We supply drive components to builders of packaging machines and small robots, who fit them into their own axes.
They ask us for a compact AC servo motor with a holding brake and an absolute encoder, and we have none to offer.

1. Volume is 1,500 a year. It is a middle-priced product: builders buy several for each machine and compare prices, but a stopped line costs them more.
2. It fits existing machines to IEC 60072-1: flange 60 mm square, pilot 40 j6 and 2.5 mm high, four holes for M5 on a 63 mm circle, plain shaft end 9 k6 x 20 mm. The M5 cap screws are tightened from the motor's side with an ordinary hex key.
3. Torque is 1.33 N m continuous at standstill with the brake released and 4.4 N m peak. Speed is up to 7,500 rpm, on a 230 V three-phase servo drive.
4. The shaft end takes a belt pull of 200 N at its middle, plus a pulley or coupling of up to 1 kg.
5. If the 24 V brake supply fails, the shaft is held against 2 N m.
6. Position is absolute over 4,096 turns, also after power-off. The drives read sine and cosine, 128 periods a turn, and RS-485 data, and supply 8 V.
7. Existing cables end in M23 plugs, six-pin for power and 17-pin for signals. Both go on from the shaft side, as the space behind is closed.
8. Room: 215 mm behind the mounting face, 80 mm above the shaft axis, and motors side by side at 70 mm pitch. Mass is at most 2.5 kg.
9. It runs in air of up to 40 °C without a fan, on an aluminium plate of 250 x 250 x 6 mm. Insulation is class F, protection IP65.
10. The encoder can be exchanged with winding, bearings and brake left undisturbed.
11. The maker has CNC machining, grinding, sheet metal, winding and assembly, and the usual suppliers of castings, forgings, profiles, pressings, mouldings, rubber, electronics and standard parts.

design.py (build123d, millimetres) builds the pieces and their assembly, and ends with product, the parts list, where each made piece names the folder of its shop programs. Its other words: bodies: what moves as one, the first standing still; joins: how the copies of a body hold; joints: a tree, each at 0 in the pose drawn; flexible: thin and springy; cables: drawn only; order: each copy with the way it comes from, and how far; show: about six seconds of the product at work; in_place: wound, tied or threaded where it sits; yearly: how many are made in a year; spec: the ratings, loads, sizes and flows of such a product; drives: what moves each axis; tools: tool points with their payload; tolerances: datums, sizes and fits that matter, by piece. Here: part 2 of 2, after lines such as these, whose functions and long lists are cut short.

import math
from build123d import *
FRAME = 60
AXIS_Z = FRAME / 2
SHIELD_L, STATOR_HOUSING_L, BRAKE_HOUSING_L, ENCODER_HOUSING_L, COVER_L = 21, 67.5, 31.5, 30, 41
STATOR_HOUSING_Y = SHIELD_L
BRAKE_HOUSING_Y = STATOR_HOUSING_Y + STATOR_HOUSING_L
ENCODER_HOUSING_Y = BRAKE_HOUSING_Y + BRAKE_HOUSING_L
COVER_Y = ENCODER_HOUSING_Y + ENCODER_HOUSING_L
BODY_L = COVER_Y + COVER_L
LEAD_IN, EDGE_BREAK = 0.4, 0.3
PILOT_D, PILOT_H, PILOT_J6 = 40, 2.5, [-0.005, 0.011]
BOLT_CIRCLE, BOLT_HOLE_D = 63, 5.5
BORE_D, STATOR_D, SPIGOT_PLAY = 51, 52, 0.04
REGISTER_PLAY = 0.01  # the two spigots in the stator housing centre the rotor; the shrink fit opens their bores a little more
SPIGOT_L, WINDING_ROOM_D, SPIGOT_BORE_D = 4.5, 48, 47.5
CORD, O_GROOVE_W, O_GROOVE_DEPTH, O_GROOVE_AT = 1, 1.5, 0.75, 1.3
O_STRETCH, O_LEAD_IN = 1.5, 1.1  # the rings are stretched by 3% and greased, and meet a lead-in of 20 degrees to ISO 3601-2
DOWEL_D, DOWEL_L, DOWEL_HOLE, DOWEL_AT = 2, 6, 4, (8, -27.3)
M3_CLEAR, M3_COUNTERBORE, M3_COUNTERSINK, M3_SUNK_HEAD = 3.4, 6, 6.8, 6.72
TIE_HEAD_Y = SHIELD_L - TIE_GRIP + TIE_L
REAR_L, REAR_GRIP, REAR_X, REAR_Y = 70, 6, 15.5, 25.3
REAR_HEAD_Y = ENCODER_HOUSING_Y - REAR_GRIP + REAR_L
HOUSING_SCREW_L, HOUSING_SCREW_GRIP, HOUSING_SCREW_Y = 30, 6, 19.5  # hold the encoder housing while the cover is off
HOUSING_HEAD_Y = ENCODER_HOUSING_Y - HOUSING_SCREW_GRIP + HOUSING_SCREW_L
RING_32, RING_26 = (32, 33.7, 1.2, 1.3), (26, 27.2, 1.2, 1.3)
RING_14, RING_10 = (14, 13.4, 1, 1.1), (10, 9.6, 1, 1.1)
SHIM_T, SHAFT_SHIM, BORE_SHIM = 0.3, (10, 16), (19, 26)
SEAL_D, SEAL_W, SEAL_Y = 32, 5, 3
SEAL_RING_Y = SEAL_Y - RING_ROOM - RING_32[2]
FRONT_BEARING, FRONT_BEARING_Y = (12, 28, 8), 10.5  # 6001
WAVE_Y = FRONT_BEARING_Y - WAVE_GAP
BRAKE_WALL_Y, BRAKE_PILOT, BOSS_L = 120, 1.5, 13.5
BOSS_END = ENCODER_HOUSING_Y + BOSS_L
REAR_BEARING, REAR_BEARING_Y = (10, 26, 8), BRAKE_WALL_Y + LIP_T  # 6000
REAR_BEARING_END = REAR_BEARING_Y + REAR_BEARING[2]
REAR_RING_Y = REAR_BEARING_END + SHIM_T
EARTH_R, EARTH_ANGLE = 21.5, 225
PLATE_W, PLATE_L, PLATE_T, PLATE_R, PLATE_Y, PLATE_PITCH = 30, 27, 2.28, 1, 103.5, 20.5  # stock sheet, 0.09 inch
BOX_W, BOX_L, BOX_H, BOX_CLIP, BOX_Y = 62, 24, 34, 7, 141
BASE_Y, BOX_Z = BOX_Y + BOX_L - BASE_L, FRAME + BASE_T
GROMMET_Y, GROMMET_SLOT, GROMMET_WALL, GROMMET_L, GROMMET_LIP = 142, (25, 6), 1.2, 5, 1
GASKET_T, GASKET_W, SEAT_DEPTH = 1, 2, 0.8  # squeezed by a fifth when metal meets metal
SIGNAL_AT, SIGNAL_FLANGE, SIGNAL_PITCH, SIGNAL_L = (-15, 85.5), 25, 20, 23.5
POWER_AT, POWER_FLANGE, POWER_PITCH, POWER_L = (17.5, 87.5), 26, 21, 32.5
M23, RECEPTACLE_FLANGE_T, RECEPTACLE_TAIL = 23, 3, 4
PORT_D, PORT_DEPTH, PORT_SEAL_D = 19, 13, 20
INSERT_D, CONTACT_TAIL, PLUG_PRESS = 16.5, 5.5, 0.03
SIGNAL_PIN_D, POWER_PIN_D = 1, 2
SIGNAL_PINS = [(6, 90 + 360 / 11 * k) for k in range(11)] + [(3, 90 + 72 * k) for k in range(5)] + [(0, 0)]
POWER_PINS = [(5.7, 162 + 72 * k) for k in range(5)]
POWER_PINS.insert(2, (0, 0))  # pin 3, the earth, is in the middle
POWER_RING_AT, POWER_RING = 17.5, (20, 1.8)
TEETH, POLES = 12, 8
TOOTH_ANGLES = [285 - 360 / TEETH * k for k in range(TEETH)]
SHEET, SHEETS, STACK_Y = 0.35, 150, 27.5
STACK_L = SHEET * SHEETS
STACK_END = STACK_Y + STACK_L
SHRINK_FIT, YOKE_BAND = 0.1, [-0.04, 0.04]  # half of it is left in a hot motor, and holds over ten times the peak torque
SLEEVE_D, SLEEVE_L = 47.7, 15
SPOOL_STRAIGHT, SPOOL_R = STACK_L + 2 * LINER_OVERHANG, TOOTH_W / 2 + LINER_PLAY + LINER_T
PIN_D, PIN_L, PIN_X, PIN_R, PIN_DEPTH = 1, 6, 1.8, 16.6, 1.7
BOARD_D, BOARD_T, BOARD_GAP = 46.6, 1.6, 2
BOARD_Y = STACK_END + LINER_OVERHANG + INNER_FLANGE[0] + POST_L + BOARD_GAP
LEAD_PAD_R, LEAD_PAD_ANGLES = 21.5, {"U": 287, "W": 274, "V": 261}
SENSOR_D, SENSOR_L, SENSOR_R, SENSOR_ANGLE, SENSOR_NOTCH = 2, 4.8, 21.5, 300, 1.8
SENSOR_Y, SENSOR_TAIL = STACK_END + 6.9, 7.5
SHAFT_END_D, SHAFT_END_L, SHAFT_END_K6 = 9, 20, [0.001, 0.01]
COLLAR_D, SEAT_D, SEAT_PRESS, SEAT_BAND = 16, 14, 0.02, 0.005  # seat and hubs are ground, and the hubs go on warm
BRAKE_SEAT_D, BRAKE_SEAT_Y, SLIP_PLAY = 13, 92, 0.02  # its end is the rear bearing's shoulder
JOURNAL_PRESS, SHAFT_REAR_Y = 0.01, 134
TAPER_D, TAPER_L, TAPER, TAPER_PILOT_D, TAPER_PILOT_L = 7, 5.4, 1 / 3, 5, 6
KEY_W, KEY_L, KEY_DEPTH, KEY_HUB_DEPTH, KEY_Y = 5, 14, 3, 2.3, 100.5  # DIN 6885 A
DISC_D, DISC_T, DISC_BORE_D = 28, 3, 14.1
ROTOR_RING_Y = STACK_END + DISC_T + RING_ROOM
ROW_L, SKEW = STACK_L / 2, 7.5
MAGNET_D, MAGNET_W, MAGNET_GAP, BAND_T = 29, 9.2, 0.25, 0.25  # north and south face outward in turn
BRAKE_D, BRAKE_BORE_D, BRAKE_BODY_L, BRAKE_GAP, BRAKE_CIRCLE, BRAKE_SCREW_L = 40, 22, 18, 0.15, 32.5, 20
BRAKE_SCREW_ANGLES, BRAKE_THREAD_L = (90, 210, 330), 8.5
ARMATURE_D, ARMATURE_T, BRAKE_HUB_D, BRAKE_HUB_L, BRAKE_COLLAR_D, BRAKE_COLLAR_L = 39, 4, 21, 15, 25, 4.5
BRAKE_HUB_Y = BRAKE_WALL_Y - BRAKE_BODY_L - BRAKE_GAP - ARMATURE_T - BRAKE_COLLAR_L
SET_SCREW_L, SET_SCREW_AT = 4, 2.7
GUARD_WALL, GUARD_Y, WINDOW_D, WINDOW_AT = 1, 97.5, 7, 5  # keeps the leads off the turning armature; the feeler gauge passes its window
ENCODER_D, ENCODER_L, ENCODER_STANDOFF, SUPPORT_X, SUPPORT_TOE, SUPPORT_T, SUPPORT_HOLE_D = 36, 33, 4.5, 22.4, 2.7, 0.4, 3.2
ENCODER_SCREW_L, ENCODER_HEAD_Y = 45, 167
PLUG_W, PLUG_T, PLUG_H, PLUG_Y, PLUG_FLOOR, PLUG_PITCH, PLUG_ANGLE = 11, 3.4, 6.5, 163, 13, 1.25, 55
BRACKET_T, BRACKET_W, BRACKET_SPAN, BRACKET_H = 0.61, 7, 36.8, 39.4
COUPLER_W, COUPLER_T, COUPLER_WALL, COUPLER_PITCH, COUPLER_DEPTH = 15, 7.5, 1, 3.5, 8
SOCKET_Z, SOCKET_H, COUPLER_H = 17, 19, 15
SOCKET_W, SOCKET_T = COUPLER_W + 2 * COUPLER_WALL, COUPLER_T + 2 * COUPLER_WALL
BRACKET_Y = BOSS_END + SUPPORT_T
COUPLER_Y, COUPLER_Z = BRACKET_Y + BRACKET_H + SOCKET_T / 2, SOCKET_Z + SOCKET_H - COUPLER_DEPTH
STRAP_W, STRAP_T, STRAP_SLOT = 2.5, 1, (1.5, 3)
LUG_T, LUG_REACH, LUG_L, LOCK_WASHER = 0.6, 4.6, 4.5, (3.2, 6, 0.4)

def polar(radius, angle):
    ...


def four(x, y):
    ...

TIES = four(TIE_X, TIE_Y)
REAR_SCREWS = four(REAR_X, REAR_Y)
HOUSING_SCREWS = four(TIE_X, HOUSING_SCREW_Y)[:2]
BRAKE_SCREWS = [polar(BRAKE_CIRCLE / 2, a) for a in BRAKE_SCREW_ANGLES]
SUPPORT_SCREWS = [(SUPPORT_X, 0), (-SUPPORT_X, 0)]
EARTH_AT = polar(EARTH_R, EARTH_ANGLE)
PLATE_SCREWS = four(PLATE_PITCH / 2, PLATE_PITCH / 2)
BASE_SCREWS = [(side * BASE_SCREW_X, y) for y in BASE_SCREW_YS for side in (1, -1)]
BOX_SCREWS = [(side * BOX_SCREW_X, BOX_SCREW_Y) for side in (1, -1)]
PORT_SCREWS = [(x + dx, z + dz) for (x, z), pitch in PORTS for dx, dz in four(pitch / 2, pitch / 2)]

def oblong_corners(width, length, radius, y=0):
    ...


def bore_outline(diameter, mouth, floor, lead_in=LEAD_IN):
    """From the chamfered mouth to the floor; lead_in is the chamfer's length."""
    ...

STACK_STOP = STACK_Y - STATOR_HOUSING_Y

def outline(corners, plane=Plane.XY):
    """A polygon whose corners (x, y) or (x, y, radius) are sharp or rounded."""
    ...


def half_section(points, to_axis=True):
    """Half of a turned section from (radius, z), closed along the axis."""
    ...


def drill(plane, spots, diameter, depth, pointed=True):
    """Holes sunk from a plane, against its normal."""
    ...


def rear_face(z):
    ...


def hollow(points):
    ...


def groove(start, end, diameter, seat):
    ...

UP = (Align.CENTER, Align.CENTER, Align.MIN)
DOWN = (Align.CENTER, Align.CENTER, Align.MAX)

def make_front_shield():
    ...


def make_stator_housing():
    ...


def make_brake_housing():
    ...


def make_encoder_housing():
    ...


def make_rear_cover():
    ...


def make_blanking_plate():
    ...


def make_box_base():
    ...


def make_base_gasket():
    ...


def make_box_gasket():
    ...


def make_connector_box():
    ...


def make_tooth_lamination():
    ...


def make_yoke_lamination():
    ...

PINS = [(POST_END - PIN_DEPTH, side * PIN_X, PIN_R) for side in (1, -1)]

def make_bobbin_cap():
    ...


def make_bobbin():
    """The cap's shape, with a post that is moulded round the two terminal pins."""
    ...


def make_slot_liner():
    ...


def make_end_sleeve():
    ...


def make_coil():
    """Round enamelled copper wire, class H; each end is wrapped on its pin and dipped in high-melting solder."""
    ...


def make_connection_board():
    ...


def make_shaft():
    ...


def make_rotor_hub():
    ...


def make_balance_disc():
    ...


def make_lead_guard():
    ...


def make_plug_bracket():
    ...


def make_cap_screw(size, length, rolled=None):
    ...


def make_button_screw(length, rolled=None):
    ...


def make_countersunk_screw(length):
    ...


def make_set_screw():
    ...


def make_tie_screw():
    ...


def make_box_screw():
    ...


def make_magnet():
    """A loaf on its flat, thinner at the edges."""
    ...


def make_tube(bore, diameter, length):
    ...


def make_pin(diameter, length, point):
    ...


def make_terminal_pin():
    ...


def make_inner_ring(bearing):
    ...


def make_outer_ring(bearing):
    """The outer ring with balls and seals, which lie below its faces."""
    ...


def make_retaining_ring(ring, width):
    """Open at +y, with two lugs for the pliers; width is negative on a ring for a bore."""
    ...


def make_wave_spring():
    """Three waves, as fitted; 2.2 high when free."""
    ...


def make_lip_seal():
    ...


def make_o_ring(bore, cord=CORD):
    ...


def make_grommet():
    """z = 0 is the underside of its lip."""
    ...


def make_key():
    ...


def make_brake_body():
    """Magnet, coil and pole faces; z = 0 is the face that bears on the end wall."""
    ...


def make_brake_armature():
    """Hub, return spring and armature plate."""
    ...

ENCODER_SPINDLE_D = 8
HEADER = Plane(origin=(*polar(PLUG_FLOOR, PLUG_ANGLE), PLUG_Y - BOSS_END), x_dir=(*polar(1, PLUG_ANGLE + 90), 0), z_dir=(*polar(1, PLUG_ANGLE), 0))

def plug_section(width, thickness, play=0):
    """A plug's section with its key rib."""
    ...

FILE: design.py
def make_encoder_body():
    """Case and spring-plate torque support; z = 0 is the face of the support's feet."""
    with BuildPart() as body:
        with Locations((0, 0, ENCODER_STANDOFF)):
            Cylinder(ENCODER_D / 2, ENCODER_L, align=UP)
        chamfer(body.edges().filter_by(GeomType.CIRCLE).sort_by(Axis.Z)[-1], 1)
        Hole(ENCODER_SPINDLE_D / 2 + 0.05)
        riser, toe = ENCODER_D / 2 - 2, SUPPORT_X + SUPPORT_TOE
        for side in (1, -1):
            arm = [(riser, 0), (toe, 0), (toe, SUPPORT_T), (riser + SUPPORT_T, SUPPORT_T), (riser + SUPPORT_T, ENCODER_STANDOFF + 1), (riser, ENCODER_STANDOFF + 1)]
            extrude(outline([(side * x, z) for x, z in arm], Plane.XZ), 3.5, both=True)
        drill(rear_face(SUPPORT_T), SUPPORT_SCREWS, SUPPORT_HOLE_D, SUPPORT_T, pointed=False)
        extrude(outline(plug_section(PLUG_W, PLUG_T, -PLUG_PRESS / 2), HEADER), PLUG_H, mode=Mode.SUBTRACT)
    return body.part


def make_encoder_spindle():
    """z = 0 is the motor shaft's end."""
    grip, neck, end = TAPER_L - 0.9, BOSS_END + ENCODER_STANDOFF - SHAFT_REAR_Y, ENCODER_HEAD_Y - SHAFT_REAR_Y
    r = ENCODER_SPINDLE_D / 2
    with BuildPart() as spindle:
        revolve(half_section([((TAPER_D - TAPER * grip) / 2, -grip), (TAPER_D / 2, 0), (TAPER_D / 2, neck), (r, neck), (r, end)]), Axis.Z)
        Hole(1.6)
    return spindle.part


def make_encoder_plug():
    with BuildPart() as plug:
        extrude(outline(plug_section(PLUG_W, PLUG_T)), PLUG_H)
    return plug.part


def make_motor_socket():
    with BuildPart() as housing:
        extrude(outline(oblong_corners(SOCKET_W, SOCKET_T, 0.5)), SOCKET_H)
        extrude(outline(plug_section(COUPLER_W, COUPLER_T, -PLUG_PRESS / 2), rear_face(SOCKET_H)), -COUPLER_DEPTH, mode=Mode.SUBTRACT)
    return housing.part


def make_motor_plug():
    with BuildPart() as plug:
        extrude(outline(plug_section(COUPLER_W, COUPLER_T)), COUPLER_H)
        chamfer(plug.edges().group_by(Axis.Z)[0], EDGE_BREAK)
    return plug.part


def make_cable_tie():
    """Drawn tight round the socket and the bracket's bridge, with its head at one side."""
    width, depth = SOCKET_W + 2 * STRAP_T, SOCKET_T + BRACKET_T + 2 * STRAP_T
    with BuildPart() as tie:
        extrude(outline(oblong_corners(width, depth, STRAP_T)), STRAP_W / 2, both=True)
        Box(width - 2 * STRAP_T, depth - 2 * STRAP_T, STRAP_W, mode=Mode.SUBTRACT)
        with Locations((width / 2, depth / 4, 0)):
            Box(3, 4.5, 4.5, align=(Align.MIN, Align.CENTER, Align.CENTER))
    return tie.part


def make_sensor():
    """The element lies along x, and its sleeved legs leave one end along z."""
    with BuildPart() as sensor:
        with Locations(((SENSOR_D - SENSOR_L) / 2, 0, 0)):
            Cylinder(SENSOR_D / 2, SENSOR_L, rotation=(0, 90, 0))
        chamfer(sensor.edges().filter_by(GeomType.CIRCLE), EDGE_BREAK)
        Cylinder(SENSOR_NOTCH / 2 - 0.05, SENSOR_TAIL, align=UP)
    return sensor.part


def make_earth_lug():
    """A ring terminal whose barrel is bent up."""
    with BuildPart() as lug:
        with BuildSketch():
            Circle(2.9)
            Rectangle(LUG_REACH, 2.6, align=(Align.MIN, Align.CENTER))
        extrude(amount=LUG_T)
        Hole(1.6)
        with Locations((LUG_REACH, 0, 0)):
            Cylinder(1.4, LUG_L, align=UP)
        drill(rear_face(LUG_L), [(LUG_REACH, 0)], 1.8, LUG_L / 2, pointed=False)
    return lug.part


# Receptacles: z = 0 is the box's face and z points to the shaft end
def make_receptacle_shell(flange, pitch, barrel, mouth_d, mouth_floor):
    """barrel: the outside (radius, z) from the flange to the mouth."""
    length = barrel[-1][1]
    with BuildPart() as shell:
        extrude(outline(oblong_corners(flange, flange, 2.5)), RECEPTACLE_FLANGE_T)
        revolve(half_section(barrel), Axis.Z)
        Cylinder(PORT_D / 2 - 0.1, RECEPTACLE_TAIL, align=DOWN)
        Hole(INSERT_D / 2)
        drill(rear_face(length), [(0, 0)], mouth_d, length - mouth_floor, pointed=False)
        groove(0, O_GROOVE_DEPTH, PORT_SEAL_D + 2 * O_GROOVE_W, PORT_SEAL_D)
        drill(rear_face(RECEPTACLE_FLANGE_T), four(pitch / 2, pitch / 2), 2.7, RECEPTACLE_FLANGE_T, pointed=False)
    return shell.part


def thread_outline(start, end):
    """A run-out groove, then the M23 x 1 thread for the coupling nut."""
    r = M23 / 2
    return [(r - 0.6, start), (r - 0.6, start + 0.8), (r, start + 1.3), (r, end - 0.5), (r - 0.4, end)]


SIGNAL_MOUTH_D, SIGNAL_FLOOR, SIGNAL_KEY, SIGNAL_KEY_ANGLE = 20.6, 11, 1.2, 205
POWER_MOUTH_D, POWER_FLOOR, POWER_CUP_D = 19.6, 20, 17.2


def make_signal_shell():
    barrel = [(11.5, RECEPTACLE_FLANGE_T), (11.5, 9), (11.1, 9.4), (11.1, 13.6), (11.6, 14), (11.6, 16.6), *thread_outline(16.6, SIGNAL_L)]
    with BuildPart() as shell:
        add(make_receptacle_shell(SIGNAL_FLANGE, SIGNAL_PITCH, barrel, SIGNAL_MOUTH_D, SIGNAL_FLOOR))
        # key rib in the mouth
        with Locations((0, 0, SIGNAL_L)), PolarLocations(SIGNAL_MOUTH_D / 2, 1, SIGNAL_KEY_ANGLE):
            Box(SIGNAL_KEY, SIGNAL_KEY, SIGNAL_L - SIGNAL_FLOOR - 3, align=DOWN)
    return shell.part


def make_power_shell():
    behind, before, floor = POWER_RING_AT - 1.3, POWER_RING_AT + 1.3, POWER_RING[0] / 2
    barrel = [(11, RECEPTACLE_FLANGE_T), (11, behind), (floor, behind), (floor, before), (11.3, before), (11.3, 20), *thread_outline(20, 26),
              (10.6, 26), (10.6, 27), (10.9, 27.3), (10.9, 28.5), (10.6, 28.8), (10.6, POWER_L - 0.3), (10.3, POWER_L)]
    return make_receptacle_shell(POWER_FLANGE, POWER_PITCH, barrel, POWER_MOUTH_D, POWER_FLOOR)


def make_signal_insert():
    with BuildPart() as insert:
        revolve(half_section([(INSERT_D / 2, -RECEPTACLE_TAIL), (INSERT_D / 2, SIGNAL_FLOOR), (SIGNAL_MOUTH_D / 2, SIGNAL_FLOOR), (SIGNAL_MOUTH_D / 2, SIGNAL_FLOOR + 2)]), Axis.Z)
        with Locations(*[polar(*pin) for pin in SIGNAL_PINS]):
            Hole((SIGNAL_PIN_D - PLUG_PRESS) / 2)
    return insert.part


def make_power_insert():
    """A cup that lines the mouth, with a key rib at the bottom."""
    with BuildPart() as insert:
        revolve(half_section([(INSERT_D / 2, -RECEPTACLE_TAIL), (INSERT_D / 2, POWER_FLOOR), (POWER_MOUTH_D / 2, POWER_FLOOR), (POWER_MOUTH_D / 2, POWER_L)]), Axis.Z)
        hollow(bore_outline(POWER_CUP_D, POWER_L, POWER_FLOOR + 2))
        with Locations((0, -POWER_CUP_D / 2, POWER_FLOOR + 2)):
            Box(2, 2, POWER_L - POWER_FLOOR - 3, align=UP)
        with Locations(*[polar(*pin) for pin in POWER_PINS]):
            Hole((POWER_PIN_D - PLUG_PRESS) / 2)
    return insert.part


def make_contact(diameter, tip):
    with BuildPart() as contact:
        with Locations((0, 0, -CONTACT_TAIL)):
            Cylinder(diameter / 2, CONTACT_TAIL + tip, align=UP)
        fillet(contact.edges().sort_by(Axis.Z)[-1], 0.45 * diameter)
    return contact.part


# ================================================================ places
def on_axis(y, angle=0, at=(0, 0)):
    """z to the rear and y up, at that station; at and angle as a housing sees them."""
    return Location(Plane(origin=(0, y, AXIS_Z), x_dir=(-1, 0, 0), z_dir=(0, 1, 0))) * Location((*at, 0), (0, 0, angle))


def on_tooth(angle):
    """x to the rear and z outward along that tooth."""
    return on_axis(STACK_Y + STACK_L / 2, angle) * Location(Plane(origin=(0, 0, 0), x_dir=(0, 0, 1), z_dir=(1, 0, 0)))


def on_pole(angle, end):
    """At the rear (1) or the front (-1) of that tooth's coil, with x pointing away from the stack."""
    return on_tooth(angle) * Location((end * SPOOL_STRAIGHT / 2, 0, 0), (0, 0, 90 - 90 * end))


def on_box(at, ahead=0, pin=(0, 0)):
    x, z = polar(*pin)
    return Location((at[0] + x, BOX_Y - ahead, at[1] + z), (90, 0, 0))


def in_seat(middle):
    return Location((0, BASE_Y, middle - GASKET_T / 2))


O_RING_AT = O_GROOVE_AT + O_GROOVE_W / 2
REGISTER_AT = (O_GROOVE_AT + O_GROOVE_W + SPIGOT_L - LEAD_IN) / 2
JOINT_FACES = [STATOR_HOUSING_Y, BRAKE_HOUSING_Y, ENCODER_HOUSING_Y, COVER_Y]
MAGNET_PLACES = [(STACK_Y + row * ROW_L + MAGNET_GAP / 2, row * SKEW + 360 / POLES * k) for row in range(2) for k in range(POLES)]
PORT_SEAL_PLACES = [on_box(SIGNAL_AT, O_GROOVE_DEPTH / 2), on_box(POWER_AT, O_GROOVE_DEPTH / 2), Location((0, PLATE_Y, FRAME - O_GROOVE_DEPTH / 2))]
LUG_TURN = EARTH_ANGLE + 100
ENCODER_PLUG_PLACE = on_axis(BOSS_END) * Location(HEADER)
KEY_FLOOR = BRAKE_SEAT_D / 2 - KEY_DEPTH

if __name__ == "__main__":
    tooth_lamination, yoke_lamination = make_tooth_lamination(), make_yoke_lamination()
    bobbin, cap, coil, terminal = make_bobbin(), make_bobbin_cap(), make_coil(), make_terminal_pin()
    liner, sleeve = make_slot_liner(), make_end_sleeve()
    hub, disc, magnet = make_rotor_hub(), make_balance_disc(), make_magnet()
    dowel, housing_screw = make_pin(DOWEL_D, DOWEL_L, 0.2), make_cap_screw(3, HOUSING_SCREW_L)
    body_seal, port_seal = make_o_ring(BORE_D - 2 * O_GROOVE_DEPTH), make_o_ring(PORT_SEAL_D)
    tie_screw, rear_screw, brake_screw = make_tie_screw(), make_cap_screw(3, REAR_L), make_cap_screw(3, BRAKE_SCREW_L)
    short_screw, port_screw = make_cap_screw(3, 6), make_cap_screw(2.5, 6)
    plate_screw, box_screw, base_screw = make_button_screw(6), make_box_screw(), make_countersunk_screw(12)
    signal_contact, power_contact = make_contact(SIGNAL_PIN_D, SIGNAL_L - 2), make_contact(POWER_PIN_D, POWER_L - 1)
    assembly = Compound(children=[
        on_axis(0) * make_front_shield(),  # Front shield-1
        on_axis(STATOR_HOUSING_Y) * make_stator_housing(),  # Stator housing-1
        on_axis(BRAKE_HOUSING_Y) * make_brake_housing(),  # Brake housing-1
        on_axis(ENCODER_HOUSING_Y) * make_encoder_housing(),  # Encoder housing-1
        on_axis(COVER_Y) * make_rear_cover(),  # Rear cover-1
        *[on_axis(y - DOWEL_L / 2, at=DOWEL_AT) * dowel for y in JOINT_FACES],  # Dowel
        *[on_axis(y) * body_seal for y in (STATOR_HOUSING_Y + O_RING_AT, ENCODER_HOUSING_Y + O_RING_AT, COVER_Y - O_RING_AT)],  # Body O-ring
        on_axis(BRAKE_HOUSING_Y - O_RING_AT) * make_o_ring(STATOR_D - 2 * O_GROOVE_DEPTH),  # Stator O-ring-1
        *[on_axis(TIE_HEAD_Y, at=p) * tie_screw for p in TIES],  # Tie screw
        *[on_axis(HOUSING_HEAD_Y, at=p) * housing_screw for p in HOUSING_SCREWS],  # Housing screw
        *[on_axis(REAR_HEAD_Y, at=p) * rear_screw for p in REAR_SCREWS],  # Rear screw
        *[on_axis(STACK_Y + k * SHEET) * tooth_lamination for k in range(SHEETS)],  # Tooth lamination
        *[on_axis(STACK_Y + k * SHEET) * yoke_lamination for k in range(SHEETS)],  # Yoke lamination
        *[on_pole(a, 1) * bobbin for a in TOOTH_ANGLES],  # Bobbin
        *[on_pole(a, -1) * cap for a in TOOTH_ANGLES],  # Bobbin cap
        *[on_tooth(a) * Rotation(0, 0, turn) * liner for a in TOOTH_ANGLES for turn in (0, 180)],  # Slot liner
        *[on_tooth(a) * coil for a in TOOTH_ANGLES],  # Coil
        *[on_pole(a, 1) * Location(p, (0, 90, 0)) * terminal for a in TOOTH_ANGLES for p in PINS],  # Terminal pin
        *[on_axis(y) * sleeve for y in (STACK_Y - SLEEVE_L, STACK_END)],  # End sleeve
        on_axis(BOARD_Y) * make_connection_board(),  # Connection board-1
        on_axis(SENSOR_Y, SENSOR_ANGLE, polar(SENSOR_R, SENSOR_ANGLE)) * make_sensor(),  # Temperature sensor-1
        on_axis(0) * make_shaft(),  # Shaft-1
        *[on_axis(STACK_Y + row * ROW_L, row * SKEW) * hub for row in range(2)],  # Rotor hub
        *[on_axis(y) * disc for y in (STACK_Y - DISC_T, STACK_END)],  # Balance disc
        on_axis(ROTOR_RING_Y) * make_retaining_ring(RING_14, 2.1),  # Rotor clip-1
        *[on_axis(y, a) * magnet for y, a in MAGNET_PLACES],  # Magnet
        on_axis(STACK_Y) * make_tube(MAGNET_D, MAGNET_D + 2 * BAND_T, STACK_L),  # Magnet band-1
        on_axis(FRONT_BEARING_Y) * make_inner_ring(FRONT_BEARING),  # Front bearing inner-1
        on_axis(FRONT_BEARING_Y) * make_outer_ring(FRONT_BEARING),  # Front bearing outer-1
        on_axis(WAVE_Y) * make_wave_spring(),  # Wave spring-1
        on_axis(SEAL_Y) * make_lip_seal(),  # Lip seal-1
        on_axis(SEAL_RING_Y) * make_retaining_ring(RING_32, -2.6),  # Seal clip-1
        on_axis(REAR_BEARING_Y) * make_inner_ring(REAR_BEARING),  # Rear bearing inner-1
        on_axis(REAR_BEARING_Y) * make_outer_ring(REAR_BEARING),  # Rear bearing outer-1
        on_axis(REAR_BEARING_END) * make_tube(*BORE_SHIM, SHIM_T),  # Bearing shim-1
        on_axis(REAR_RING_Y) * make_retaining_ring(RING_26, -2.4),  # Rear bearing clip-1
        on_axis(REAR_BEARING_END) * make_tube(*SHAFT_SHIM, SHIM_T),  # Shaft shim-1
        on_axis(REAR_RING_Y) * make_retaining_ring(RING_10, 1.6),  # Shaft clip-1
        on_axis(KEY_Y, at=(0, KEY_FLOOR)) * make_key(),  # Key-1
        Location((0, BRAKE_HUB_Y + SET_SCREW_AT, AXIS_Z + KEY_FLOOR + KEY_W + SET_SCREW_L)) * make_set_screw(),  # Set screw-1
        on_axis(BRAKE_HUB_Y) * make_brake_armature(),  # Brake armature-1
        on_axis(BRAKE_WALL_Y) * make_brake_body(),  # Brake body-1
        on_axis(GUARD_Y) * make_lead_guard(),  # Lead guard-1
        *[on_axis(BOSS_END, at=p) * brake_screw for p in BRAKE_SCREWS],  # Brake screw
        on_axis(BOSS_END) * make_encoder_body(),  # Encoder body-1
        on_axis(SHAFT_REAR_Y) * make_encoder_spindle(),  # Encoder spindle-1
        on_axis(ENCODER_HEAD_Y) * make_cap_screw(3, ENCODER_SCREW_L),  # Encoder screw-1
        on_axis(BRACKET_Y) * make_plug_bracket(),  # Plug bracket-1
        *[on_axis(BRACKET_Y + BRACKET_T, at=p) * short_screw for p in SUPPORT_SCREWS],  # Support screw
        ENCODER_PLUG_PLACE * make_encoder_plug(),  # Encoder plug-1
        Location((0, COUPLER_Y, SOCKET_Z)) * make_motor_socket(),  # Motor socket-1
        Location((0, COUPLER_Y, COUPLER_Z)) * make_motor_plug(),  # Motor plug-1
        Location((0, COUPLER_Y - BRACKET_T / 2, AXIS_Z)) * make_cable_tie(),  # Cable tie-1
        on_axis(BOSS_END, LUG_TURN, EARTH_AT) * make_earth_lug(),  # Earth lug-1
        on_axis(BOSS_END + LUG_T, at=EARTH_AT) * make_tube(*LOCK_WASHER),  # Earth washer-1
        on_axis(BOSS_END + LUG_T + LOCK_WASHER[2], at=EARTH_AT) * short_screw,  # Earth screw-1
        Location((0, PLATE_Y, FRAME)) * make_blanking_plate(),  # Blanking plate-1
        *[Location((x, PLATE_Y + y, FRAME + PLATE_T)) * plate_screw for x, y in PLATE_SCREWS],  # Plate screw
        Location((0, GROMMET_Y, FRAME)) * make_grommet(),  # Grommet-1
        in_seat(FRAME + SEAT_DEPTH / 2) * make_base_gasket(),  # Base gasket-1
        Location((0, BASE_Y, FRAME)) * make_box_base(),  # Box base-1
        *[Location((x, y, BOX_Z - (M3_COUNTERSINK - M3_SUNK_HEAD) / 2)) * base_screw for x, y in BASE_SCREWS],  # Base screw
        in_seat(BOX_Z - SEAT_DEPTH / 2) * make_box_gasket(),  # Box gasket-1
        Location((0, BOX_Y, BOX_Z)) * make_connector_box(),  # Connector box-1
        *[Location((x, y, BOX_Z + BOX_H)) * box_screw for x, y in BOX_SCREWS],  # Box screw
        on_box(SIGNAL_AT) * make_signal_shell(),  # Signal receptacle-1
        on_box(SIGNAL_AT) * make_signal_insert(),  # Signal insert-1
        *[on_box(SIGNAL_AT, pin=pin) * signal_contact for pin in SIGNAL_PINS],  # Signal contact
        on_box(POWER_AT) * make_power_shell(),  # Power receptacle-1
        on_box(POWER_AT) * make_power_insert(),  # Power insert-1
        *[on_box(POWER_AT, pin=pin) * power_contact for pin in POWER_PINS],  # Power contact
        on_box(POWER_AT, POWER_RING_AT) * make_o_ring(*POWER_RING),  # Coupling O-ring-1
        *[place * port_seal for place in PORT_SEAL_PLACES],  # Flange O-ring
        *[on_box(at, RECEPTACLE_FLANGE_T) * port_screw for at in PORT_SCREWS],  # Receptacle screw
    ])


# ================================================================ leads
# Supply rails, all from the drive in its cabinet, which also holds the fuses and the brake coil's suppressor:
#   phases, 230 V AC, 4.2 A at stall and 15.6 A peak: U, V, W on power pins 1, 2, 6; 0.75 mm2 ETFE for 600 V, to the connection board
#   earth: power pin 3, 0.75 mm2, to its own lug and screw on the brake housing; the bare joint faces pass it on
#   brake, 24 V DC, 0.34 A, from the drive's brake output: power pins 4 and 5
#   encoder, 8 V DC, 0.06 A: signal pins 10 and 7; sine 1, 2; cosine 11, 12; RS-485 data 3, 13
#   winding temperature, 2 mA, to the drive's sensor input: signal pins 8 and 9; the drive's I2t model of all three phases ends a peak after 2 s
# The stop circuit is the drive's: it slows the shaft, drops the brake supply and removes the torque.
# The motor's leads run under brake and encoder to the motor socket; the box's leads run from the two plugs over the encoder, and up in one row.
# The slack of the leads, and the way they lie over one another in the box, are not drawn
REAR, FRONT, RISE = [0, 1, 0], [0, -1, 0], [0, 0, 1]
POWER_LEAD, BRAKE_LEAD, SIGNAL_LEAD, LEAD_GAP = 1.7, 1.2, 0.8, 0.1
OVER_GUARD_R, BRAKE_LEAD_R, BRAKE_LEAD_ANGLES, SENSOR_LEAD_SPREAD = 21.9, 18.8, (255, 250), 1.2
BEND_RATIO, ROW_BENDS = 3.1, (6.2, 8.2)  # bends in diameters; at the plug pair the rear row of leads passes round the front one
UNDER_GROMMET_Z, ROW_Y, BASE_SWING, FAN_Z = 49.3, GROMMET_Y + 0.7, 70, 78.2
BUNDLE_BEND = BEND_RATIO * POWER_LEAD


def spot(y, radius, angle):
    return on_axis(y, at=polar(radius, angle)).position

def lead(d, colour, *way):
    return {"d": d, "finish": f"{colour} plastic", "through": [["frame", list(point), list(heading)] for point, heading in way]}


def along_guard(y, radius, angle):
    """From the stator, along the guard and through the end wall."""
    return [(spot(y, radius, angle), REAR), (spot(GUARD_Y, OVER_GUARD_R, angle), REAR), (spot(BOSS_END, OVER_GUARD_R, angle), REAR)]


def phase_lead(phase):
    return along_guard(BOARD_Y + BOARD_T, LEAD_PAD_R, LEAD_PAD_ANGLES[phase])


def sensor_lead(side):
    return along_guard(SENSOR_Y + SENSOR_TAIL, SENSOR_R, SENSOR_ANGLE + side * SENSOR_LEAD_SPREAD)


def brake_lead(k):
    return [(spot(y, radius, BRAKE_LEAD_ANGLES[k]), REAR) for y, radius in ((BRAKE_WALL_Y, BRAKE_LEAD_R), (BOSS_END, OVER_GUARD_R))]


def pole_at(pole):
    """A pole of the plug pair as (x, y, the bend of its leads); there are two to a column."""
    column, row = divmod(pole, 2)
    return (column - 1.5) * COUPLER_PITCH, COUPLER_Y + (row - 0.5) * COUPLER_PITCH, ROW_BENDS[row]


def into_socket(pole):
    x, y, bend = pole_at(pole)
    return [((x, y - bend, SOCKET_Z - bend), REAR), ((x, y, SOCKET_Z), RISE)]


def from_plug(pole):
    (x, y, bend), top = pole_at(pole), COUPLER_Z + COUPLER_H
    return [((x, y, top), RISE), ((x, y - bend, top + bend), FRONT)]


def from_encoder(k):
    start = (ENCODER_PLUG_PLACE * Pos(PLUG_PITCH * (k - 3.5), 0, PLUG_H)).position
    out = spot(0, 1, PLUG_ANGLE) - spot(0, 0, 0)
    return [(start, out), (start + (out + Vector(FRONT)) * BEND_RATIO * SIGNAL_LEAD, FRONT)]


def to_contact(d, lane, at, pin):
    """Up through the grommet, in an S through the base, up the box and into the contact's crimp end."""
    (c, s), bend = polar(1, BASE_SWING), BEND_RATIO * d
    tail, step = on_box(at, -CONTACT_TAIL, pin).position, Vector(0, 1 - c, s) * BUNDLE_BEND
    mouth = Vector(lane, ROW_Y, FRAME - GROMMET_LIP / 2)
    way = Vector(tail.X - lane, 0, tail.Z - FAN_Z).normalized()
    return [((lane, ROW_Y + BUNDLE_BEND, UNDER_GROMMET_Z), FRONT), ((lane, ROW_Y, UNDER_GROMMET_Z + BUNDLE_BEND), RISE),
            (mouth, RISE), (mouth + step, (0, s, c)), (mouth + 2 * step, RISE), (tail + (Vector(REAR) - way) * bend, way), (tail, FRONT)]


# Each lead as (diameter, colour, receptacle pin), from left to right in the grommet; the motor's also with their way to the socket
ENCODER_LEADS = [(SIGNAL_LEAD, colour, pin) for colour, pin in (("blue", 7), ("white", 3), ("black", 13), ("brown", 2), ("grey", 12), ("pink", 1), ("violet", 11), ("red", 10))]
MOTOR_LEADS = [
    (SIGNAL_LEAD, "yellow", 8, sensor_lead(1)),
    (SIGNAL_LEAD, "white", 9, sensor_lead(-1)),
    (POWER_LEAD, "black", 1, phase_lead("U")),
    (POWER_LEAD, "grey", 6, phase_lead("W")),
    (POWER_LEAD, "green", 3, [((on_axis(BOSS_END, LUG_TURN, EARTH_AT) * Pos(LUG_REACH, 0, LUG_L)).position, REAR)]),
    (POWER_LEAD, "brown", 2, phase_lead("V")),
    (BRAKE_LEAD, "blue", 5, brake_lead(0)),
    (BRAKE_LEAD, "red", 4, brake_lead(1)),
]
LANE_WIDTHS = [d + LEAD_GAP for d, *_ in ENCODER_LEADS + MOTOR_LEADS]
LANES = [sum(LANE_WIDTHS[:k]) + (width - sum(LANE_WIDTHS)) / 2 for k, width in enumerate(LANE_WIDTHS)]


def box_lead(d, colour, pin, lane, start):
    at, pins = (SIGNAL_AT, SIGNAL_PINS) if d == SIGNAL_LEAD else (POWER_AT, POWER_PINS)
    return lead(d, colour, *start, *to_contact(d, lane, at, pins[pin - 1]))


cables = [lead(d, colour, *way, *into_socket(pole)) for pole, (d, colour, _, way) in enumerate(MOTOR_LEADS)]
cables += [box_lead(*wire, LANES[k], from_encoder(k)) for k, wire in enumerate(ENCODER_LEADS)]
cables += [box_lead(*wire[:3], LANES[len(ENCODER_LEADS) + pole], from_plug(pole)) for pole, wire in enumerate(MOTOR_LEADS)]


# ================================================================ product
def copies(name, count):
    return [f"{name}-{k + 1}" for k in range(count)]


def put(names, way=REAR, travel=30):
    return {"put": [names] if isinstance(names, str) else names, "from": list(way), "travel": travel}


def outward(angle):
    x, z = polar(1, angle)
    return [round(-x, 4), 0, round(z, 4)]


def made(folder, material, finish):
    return {"folder": folder, "material": material, "finish": finish}


def bought(name, finish, material, grams, **more):
    return {"bought": name, "finish": finish, "material": material, "grams": grams, **more}


def screw(name, finish="blackened steel"):
    return {"bought": name, "finish": finish}


def clip(name, grams, finish="blackened steel"):
    return bought(name, finish, "spring steel", grams, flexible=True)


def motor_bearing(size):
    """Sealed, with the greater clearance C3, of which the k6 journal and a warm rotor take about half."""
    return {"bought": f"BEARING {size}-2RS C3", "finish": "steel", "material": "steel"}


def sized(*rounds):
    """Round faces about a piece's axis as (diameter, station, band)."""
    return {"features": [{"at": [d / 2, 0, z], "size": band} for d, z, band in rounds]}


BLACK = "#1d1d1f paint"
PLUG_PAIR = "keyed 8-pole crimp connector with latch, 3.5 pitch, 600 V 14 A"
ENCODER = "multi-turn sine/cosine encoder 36 mm, 128 periods, 4096 turns, 8 V"
SIGNAL = "flanged signal receptacle M23, 17 pins, 63 V 7 A"
POWER = "flanged power receptacle M23, 6 pins, 630 V 28 A"
TEETH_STACK, YOKE_STACK = copies("Tooth lamination", SHEETS), copies("Yoke lamination", SHEETS)
BOBBINS, COILS, TERMINALS = copies("Bobbin", TEETH), copies("Coil", TEETH), copies("Terminal pin", 2 * TEETH)
SIGNAL_CONTACTS, POWER_CONTACTS = copies("Signal contact", len(SIGNAL_PINS)), copies("Power contact", len(POWER_PINS))
CAPS, LINERS, MAGNETS = copies("Bobbin cap", TEETH), copies("Slot liner", 2 * TEETH), copies("Magnet", 2 * POLES)

product = {
    "name": "Compact AC servo motor, 60 mm frame, with brake and multi-turn encoder",
    "yearly": 1500,
    "pieces": {
        "Front shield": made("front_shield", "aluminium 6061-T6", "aluminium"),
        "Stator housing": made("stator_housing", "aluminium 6063-T6", BLACK),
        "Brake housing": made("brake_housing", "aluminium 6061-T6", BLACK),
        "Encoder housing": made("encoder_housing", "aluminium 6063-T6", BLACK),
        "Rear cover": made("rear_cover", "aluminium 6061-T6", BLACK),
        "Box base": made("box_base", "aluminium 6061-T6", BLACK),
        "Connector box": made("connector_box", "aluminium 6061-T6", BLACK),
        "Blanking plate": made("blanking_plate", "aluminium 5052-H32", BLACK),
        "Base gasket": made("base_gasket", "rubber NBR", "black rubber"),
        "Box gasket": made("box_gasket", "rubber NBR", "black rubber"),
        "Tooth lamination": made("tooth_lamination", "electrical steel M270-35A", "steel"),
        "Yoke lamination": made("yoke_lamination", "electrical steel M270-35A", "steel"),
        "Bobbin": made("bobbin", "PPS-GF40", "beige plastic"),
        "Bobbin cap": made("bobbin_cap", "PPS-GF40", "beige plastic"),
        "Coil": {**made("coil", "copper", "copper"), "flexible": True},
        "Slot liner": made("slot_liner", "PEN", "white plastic"),
        "End sleeve": made("end_sleeve", "PEN", "white plastic"),
        "Plug bracket": made("plug_bracket", "galvanised steel DX51D", "zinc steel"),
        "Lead guard": made("lead_guard", "phenolic laminate", "brown plastic"),
        "Connection board": made("connection_board", "FR4", "green plastic"),  # of a grade rated for 155 °C
        "Shaft": made("shaft", "steel C45", "steel"),
        "Rotor hub": made("rotor_hub", "free-cutting steel 11SMnPb30", "steel"),
        "Balance disc": made("balance_disc", "aluminium 6061-T6", "aluminium"),
        "Tie screw": made("tie_screw", "bolt steel 23MnB4", "blackened steel"),
        "Box screw": made("box_screw", "bolt steel 23MnB4", "blackened steel"),
        "Magnet": bought("NdFeB loaf magnet N42UH 26 x 9.2 x 3.2", "nickel", "steel", 5.3),
        "Magnet band": bought("resin-impregnated glass banding tape 0.25", "#c9b66b plastic", "glass fibre", 2.3),
        "Terminal pin": bought(f"tinned brass terminal pin {PIN_D} x {PIN_L}", "tin", "brass", 0.04),
        "Temperature sensor": bought("silicon temperature sensor KTY84-130 in a polyimide sleeve", "brown plastic", "polyimide", 0.2),
        "Front bearing inner": motor_bearing(6001),
        "Front bearing outer": motor_bearing(6001),
        "Rear bearing inner": motor_bearing(6000),
        "Rear bearing outer": motor_bearing(6000),
        "Seal clip": clip("retaining ring DIN 472 32 x 1.2", 2, "#b3a765 zinc steel"),
        "Rear bearing clip": clip("retaining ring DIN 472 26 x 1.2", 1.6),
        "Shaft clip": clip("retaining ring DIN 471 10 x 1", 0.35),
        "Rotor clip": clip("retaining ring DIN 471 14 x 1", 0.6),
        "Shaft shim": bought("shim ring DIN 988 {} x {} x {}".format(*SHAFT_SHIM, SHIM_T), "steel", "steel", 0.3),
        "Bearing shim": bought("shim ring DIN 988 {} x {} x {}".format(*BORE_SHIM, SHIM_T), "steel", "steel", 0.7),
        "Wave spring": clip("bearing preload wave spring 27.6 x 23.2 x 0.3, 2.2 high when free", 0.4),
        "Lip seal": bought("radial shaft seal 12 x 32 x 5 FKM", "black rubber", "rubber FKM", 4),
        "Key": bought("parallel key DIN 6885 A 5 x 5 x 14", "steel", "steel C45", 2.5),
        "Brake body": bought("magnet body of a permanent-magnet holding brake 24 V 8 W, 2.2 N m", "zinc steel", "steel", 118,
                             threads=[{"male": False, "d": 3, "pitch": 0.5, "from": [x, y, 0], "to": [x, y, -BRAKE_THREAD_L]} for x, y in BRAKE_SCREWS]),
        "Brake armature": bought("armature with keyed hub for that holding brake, 2.2 N m", "steel", "steel", 55,
                                 threads=[{"male": False, "d": 3, "pitch": 0.5, "from": [0, BRAKE_COLLAR_D / 2, SET_SCREW_AT], "to": [0, BRAKE_SEAT_D / 2 + KEY_HUB_DEPTH, SET_SCREW_AT]}]),
        "Encoder body": bought(ENCODER, "grey plastic", "aluminium", 60),
        "Encoder spindle": bought(ENCODER, "steel", "steel", 10),
        "Encoder plug": bought("keyed 8-pole crimp plug, 1.25 pitch", "white plastic", "PA6", 0.3),
        "Motor socket": bought(f"socket of a {PLUG_PAIR}", "white plastic", "PA6", 3),
        "Motor plug": bought(f"plug of a {PLUG_PAIR}", "white plastic", "PA6", 2.5),
        "Cable tie": bought("heat-stabilised cable tie 2.5 x 100", "black plastic", "PA6", 0.25, flexible=True),
        "Earth lug": bought("ring terminal M3 for 0.75 mm2, bent", "tin", "copper", 0.3),
        "Earth washer": bought("toothed lock washer DIN 6797 A 3.2", "zinc steel", "spring steel", 0.05),
        "Grommet": bought("oval rubber grommet for a slot {} x {}".format(*GROMMET_SLOT), "black rubber", "rubber NBR", 0.6),
        "Signal receptacle": bought(SIGNAL, "nickel", "zinc", 28),
        "Signal insert": bought(SIGNAL, "#7a5236 plastic", "PBT-GF30", 5),
        "Signal contact": bought(SIGNAL, "gold", "brass", 0.2),
        "Power receptacle": bought(POWER, "nickel", "zinc", 38),
        "Power insert": bought(POWER, "#2477c9 plastic", "PA6", 8),
        "Power contact": bought(POWER, "gold", "brass", 1),
        "Coupling O-ring": {"bought": "ORING {}x{}".format(*POWER_RING)},
        "Flange O-ring": {"bought": f"ORING {PORT_SEAL_D}x{CORD}"},
        # these are drawn as stretched into their grooves
        "Body O-ring": {"bought": f"ORING {BORE_D - 2 * O_GROOVE_DEPTH - O_STRETCH:g}x{CORD}"},
        "Stator O-ring": {"bought": f"ORING {STATOR_D - 2 * O_GROOVE_DEPTH - O_STRETCH:g}x{CORD}"},
        "Dowel": {"bought": f"ISO2338 {DOWEL_D}x{DOWEL_L}"},
        "Set screw": screw(f"ISO4026 M3x{SET_SCREW_L}"),
        "Housing screw": screw(f"ISO4762 M3x{HOUSING_SCREW_L}"),
        "Rear screw": screw(f"ISO4762 M3x{REAR_L}"),
        "Brake screw": screw(f"ISO4762 M3x{BRAKE_SCREW_L}"),
        "Encoder screw": screw(f"ISO4762 M3x{ENCODER_SCREW_L}"),
        "Support screw": screw("ISO4762 M3x6"),
        "Earth screw": screw("ISO4762 M3x6", "zinc steel"),
        "Plate screw": screw("ISO7380 M3x6"),
        "Base screw": screw("ISO10642 M3x12"),
        "Receptacle screw": screw("ISO4762 M2.5x6"),
    },
    "bodies": {
        "frame": ["Stator housing-1"],
        "rotor": ["Shaft-1", *copies("Rotor hub", 2), *copies("Balance disc", 2), *MAGNETS, "Magnet band-1", "Front bearing inner-1", "Rear bearing inner-1",
                  "Rotor clip-1", "Shaft clip-1", "Shaft shim-1", "Key-1", "Brake armature-1", "Set screw-1", "Encoder spindle-1", "Encoder screw-1"],
    },
    "joins": [
        *[[a, b, "glue"] for stack in (TEETH_STACK, YOKE_STACK) for a, b in zip(stack, stack[1:])],
        *[[sheet, "Stator housing-1", "press"] for sheet in YOKE_STACK],
        *[[tooth, yoke, "press"] for tooth, yoke in zip(TEETH_STACK, YOKE_STACK)],
        *[[film, end[k // 2], "glue"] for k, film in enumerate(LINERS) for end in (BOBBINS, CAPS)],
        ["End sleeve-1", YOKE_STACK[0], "glue"],
        ["End sleeve-2", YOKE_STACK[-1], "glue"],
        # heat-conducting resin beds the sensor on the end turns and fixes its legs in the board's notch; the resin is not drawn
        ["Temperature sensor-1", "Connection board-1", "glue"],
        *[[coil_name, bobbin_name, "glue"] for coil_name, bobbin_name in zip(COILS, BOBBINS)],
        *[[COILS[k // 2], pin, "solder"] for k, pin in enumerate(TERMINALS)],
        *[[BOBBINS[k // 2], pin, "overmould"] for k, pin in enumerate(TERMINALS)],
        *[[pin, "Connection board-1", "solder"] for pin in TERMINALS],
        *[[name, "Shaft-1", "press"] for name in (*copies("Rotor hub", 2), "Front bearing inner-1", "Rear bearing inner-1")],
        # the discs are bonded along with the magnets; the small holes that balancing drills in them differ from rotor to rotor, and are left out
        *[[disc_name, hub_name, "glue"] for disc_name, hub_name in zip(copies("Balance disc", 2), copies("Rotor hub", 2))],
        *[[name, f"Rotor hub-{k // POLES + 1}", "glue"] for k, name in enumerate(MAGNETS)],
        *[["Magnet band-1", name, "glue"] for name in MAGNETS],
        ["Lip seal-1", "Front shield-1", "press"],
        ["Lead guard-1", "Brake body-1", "glue"],
        ["Grommet-1", "Encoder housing-1", "press"],
        *[["Cable tie-1", name, "tie"] for name in ("Motor socket-1", "Plug bracket-1")],
        ["Encoder plug-1", "Encoder body-1", "press"],
        ["Motor plug-1", "Motor socket-1", "press"],
        *[[name, "Signal insert-1", "press"] for name in SIGNAL_CONTACTS],
        *[[name, "Power insert-1", "press"] for name in POWER_CONTACTS],
        *[[f"Dowel-{k + 1}", f"{name}-1", "press"] for k, name in enumerate(("Front shield", "Stator housing", "Brake housing", "Encoder housing"))],
    ],
    # the two shrink fits that carry the torque, the two spigots that centre the rotor, the shaft end k6 and the pilot j6
    "tolerances": {
        "Yoke lamination": sized((STATOR_D + SHRINK_FIT, SHEET / 2, YOKE_BAND)),
        "Stator housing": sized((STATOR_D, STACK_STOP + STACK_L / 2, "JS6"), (BORE_D, REGISTER_AT, "JS6")),
        "Brake housing": sized((STATOR_D - REGISTER_PLAY, -REGISTER_AT, "h6")),
        "Rotor hub": sized((SEAT_D, ROW_L / 2, [0, SEAT_BAND])),
        "Shaft": sized((SEAT_D + SEAT_PRESS, STACK_Y + STACK_L / 2, [-SEAT_BAND, 0]), (SHAFT_END_D, -SHAFT_END_L / 2, SHAFT_END_K6)),
        "Front shield": sized((PILOT_D, -PILOT_H / 2, PILOT_J6), (BORE_D - REGISTER_PLAY, SHIELD_L + REGISTER_AT, "h6")),
    },
    "joints": [{"name": "shaft", "type": "hinge", "on": "frame", "moves": "rotor", "at": [0, 0, AXIS_Z], "axis": FRONT}],
    # 29 turns a coil give 0.32 N m an ampere hot, and 150 V at 7,500 rpm; the brake's heat takes 5% off the 1.4 N m at stall
    # at stall the hot winding loses 67 W and rises by about 75 K on a 250 mm plate, of the 105 K of class F; at 7,500 rpm the iron's 26 W leave 1.1 N m
    "drives": [{"joint": "shaft", "by": ["Coil-1", "Magnet-1"], "rated": 1.33, "peak": 4.4, "speed": 7500 * 6, "brake": True}],
    # a motor has no payload: this is a heavy pulley or coupling
    "tools": [{"on": "Shaft-1", "at": [0, -SHAFT_END_L / 2, AXIS_Z], "payload_kg": 1}],
    "cables": cables,
    "order": [
        {"group": "rotor", "steps": [
            {"put": ["Shaft-1"]},
            *[put(name, travel=110) for name in ("Balance disc-1", "Rotor hub-1", "Rotor hub-2", "Balance disc-2", "Rotor clip-1")],
            *[put(name, outward(angle), 10) for name, (_, angle) in zip(MAGNETS, MAGNET_PLACES)],
            {"put": ["Magnet band-1"], "in_place": "wound"},
            put(["Front bearing outer-1", "Front bearing inner-1"], FRONT, 45),
            put("Key-1", RISE, 10),
            put("Brake armature-1", travel=45),
            put("Set screw-1", RISE, 10),
        ]},
        {"group": "yoke", "steps": [{"put": YOKE_STACK[:1]}, *[put(sheet, travel=5) for sheet in YOKE_STACK[1:]]]},
        # a pole is wound on a mandrel with its liners' flaps open; they are folded shut over the finished coil
        *[{"group": f"pole {k + 1}", "steps": [
            {"put": TERMINALS[2 * k:2 * k + 2]}, put(BOBBINS[k], FRONT, 8), put(LINERS[2 * k:2 * k + 2], FRONT, 8), put(CAPS[k], FRONT, 8),
            {"put": [COILS[k]], "in_place": "wound"},
        ]} for k in range(TEETH)],
        {"group": "stator", "steps": [
            {"put": TEETH_STACK[:1]}, *[put(sheet, travel=5) for sheet in TEETH_STACK[1:]],
            *[put(f"@pole {k + 1}", outward(angle), 12) for k, angle in enumerate(TOOTH_ANGLES)],
            put("@yoke", FRONT, 65),
            put("Temperature sensor-1", travel=12),
            put("Connection board-1", travel=10),
            put("End sleeve-1", FRONT, 15),
            put("End sleeve-2", travel=20),
            # the lead pads clock the stator in its housing; a few degrees do no harm
            put("Stator housing-1", FRONT, 80),
            put("Dowel-2", travel=10),
        ]},
        {"group": "brake housing", "steps": [
            {"put": ["Brake housing-1"]},
            put("Brake body-1", FRONT, 40),
            put(copies("Brake screw", 3), travel=25),
            put("Lead guard-1", FRONT, 40),
            put(["Rear bearing outer-1", "Rear bearing inner-1"], travel=20),
            put("Bearing shim-1", travel=10),
            put("Rear bearing clip-1", travel=10),
            put("Stator O-ring-1", FRONT, 8),
            put(["Body O-ring-2", "Dowel-3"], travel=15),
        ]},
        # the rear bearing's inner ring is backed while the shaft is pressed in; then the brake's gap is set and the brake is tried, still on the bench
        {"group": "cartridge", "steps": [
            {"put": ["@brake housing"]},
            put("@rotor", FRONT, 55),
            put("Shaft shim-1", travel=10),
            put("Shaft clip-1", travel=10),
        ]},
        {"put": ["Front shield-1"]},
        put("Wave spring-1", travel=20),
        put(["Body O-ring-1", "Dowel-1"], travel=10),
        put("@stator", travel=20),
        # against the magnets' pull, a mandrel through the seal's bore holds the shaft end, and two rods in the tie holes guide the brake housing;
        # the stator's leads are fed through the end wall while the two still stand apart
        put("@cartridge", travel=120),
        put(copies("Tie screw", 4), travel=120),
        put("Lip seal-1", FRONT, 35),
        put("Seal clip-1", FRONT, 30),
        put("Flange O-ring-3", RISE, 10),
        put("Blanking plate-1", RISE, 10),
        put(copies("Plate screw", 4), RISE, 10),
        put("Earth lug-1", travel=10),
        put("Earth washer-1", travel=10),
        put("Earth screw-1", travel=15),
        put(["Encoder body-1", "Encoder spindle-1"], travel=15),
        put("Encoder screw-1", travel=55),
        put("Plug bracket-1", travel=45),
        put(copies("Support screw", 2), travel=45),
        put("Motor socket-1", travel=10),
        {"put": ["Cable tie-1"], "in_place": "tied"},
        # the head is wired and tested on the bench: the leads come crimped into the receptacles, go down through one piece after the other, and are latched into the plugs
        {"group": "box", "steps": [
            {"put": ["Connector box-1"]},
            put(copies("Flange O-ring", 2), FRONT, 10),
            put(["Signal receptacle-1", "Signal insert-1", *SIGNAL_CONTACTS], FRONT, 15),
            put(["Power receptacle-1", "Power insert-1", *POWER_CONTACTS], FRONT, 15),
            put("Coupling O-ring-1", FRONT, 20),
            put(copies("Receptacle screw", 8), FRONT, 40),
        ]},
        {"group": "head", "steps": [
            {"put": ["Encoder housing-1"]},
            put("Grommet-1", RISE, 10),
            put("Dowel-4", travel=10),
            put("Base gasket-1", RISE, 10),
            put("Box base-1", RISE, 10),
            put(copies("Base screw", 4), RISE, 15),
            put("Box gasket-1", RISE, 10),
            put("@box", RISE, 10),
            put(copies("Box screw", 2), RISE, 50),
        ]},
        put("@head", travel=75),
        put(copies("Housing screw", 2), travel=45),
        put("Encoder plug-1", outward(PLUG_ANGLE), 10),
        put("Motor plug-1", RISE, 10),
        {"group": "cover", "steps": [{"put": ["Rear cover-1"]}, put("Body O-ring-3", FRONT, 8)]},
        put("@cover", travel=45),
        put(copies("Rear screw", 4), travel=80),
    ],
    "show": [{"move": {"shaft": 90}, "seconds": 0.8}, {"move": {"shaft": 270}, "seconds": 0.8},
             {"move": {"shaft": 1440}, "seconds": 2.4, "steady": True}, {"move": {"shaft": 0}, "seconds": 2}],
    # the mass is an estimate: 1.5 kg for the basic motor, 0.3 for the brake, 0.2 for encoder and box
    "spec": {"grams": 2000, "size": [BODY_L + SHAFT_END_L, None, None], "volts": 230, "ip": 65,
             "mates": [["Front shield-1", f"PCD {BOLT_CIRCLE}"]],
             "loads": [{"on": "Shaft-1", "newtons": 200, "way": [0, 0, -1], "at": [0, -SHAFT_END_L / 2, AXIS_Z]}, {"joint": "shaft", "newton_metres": 4.4}]},
}
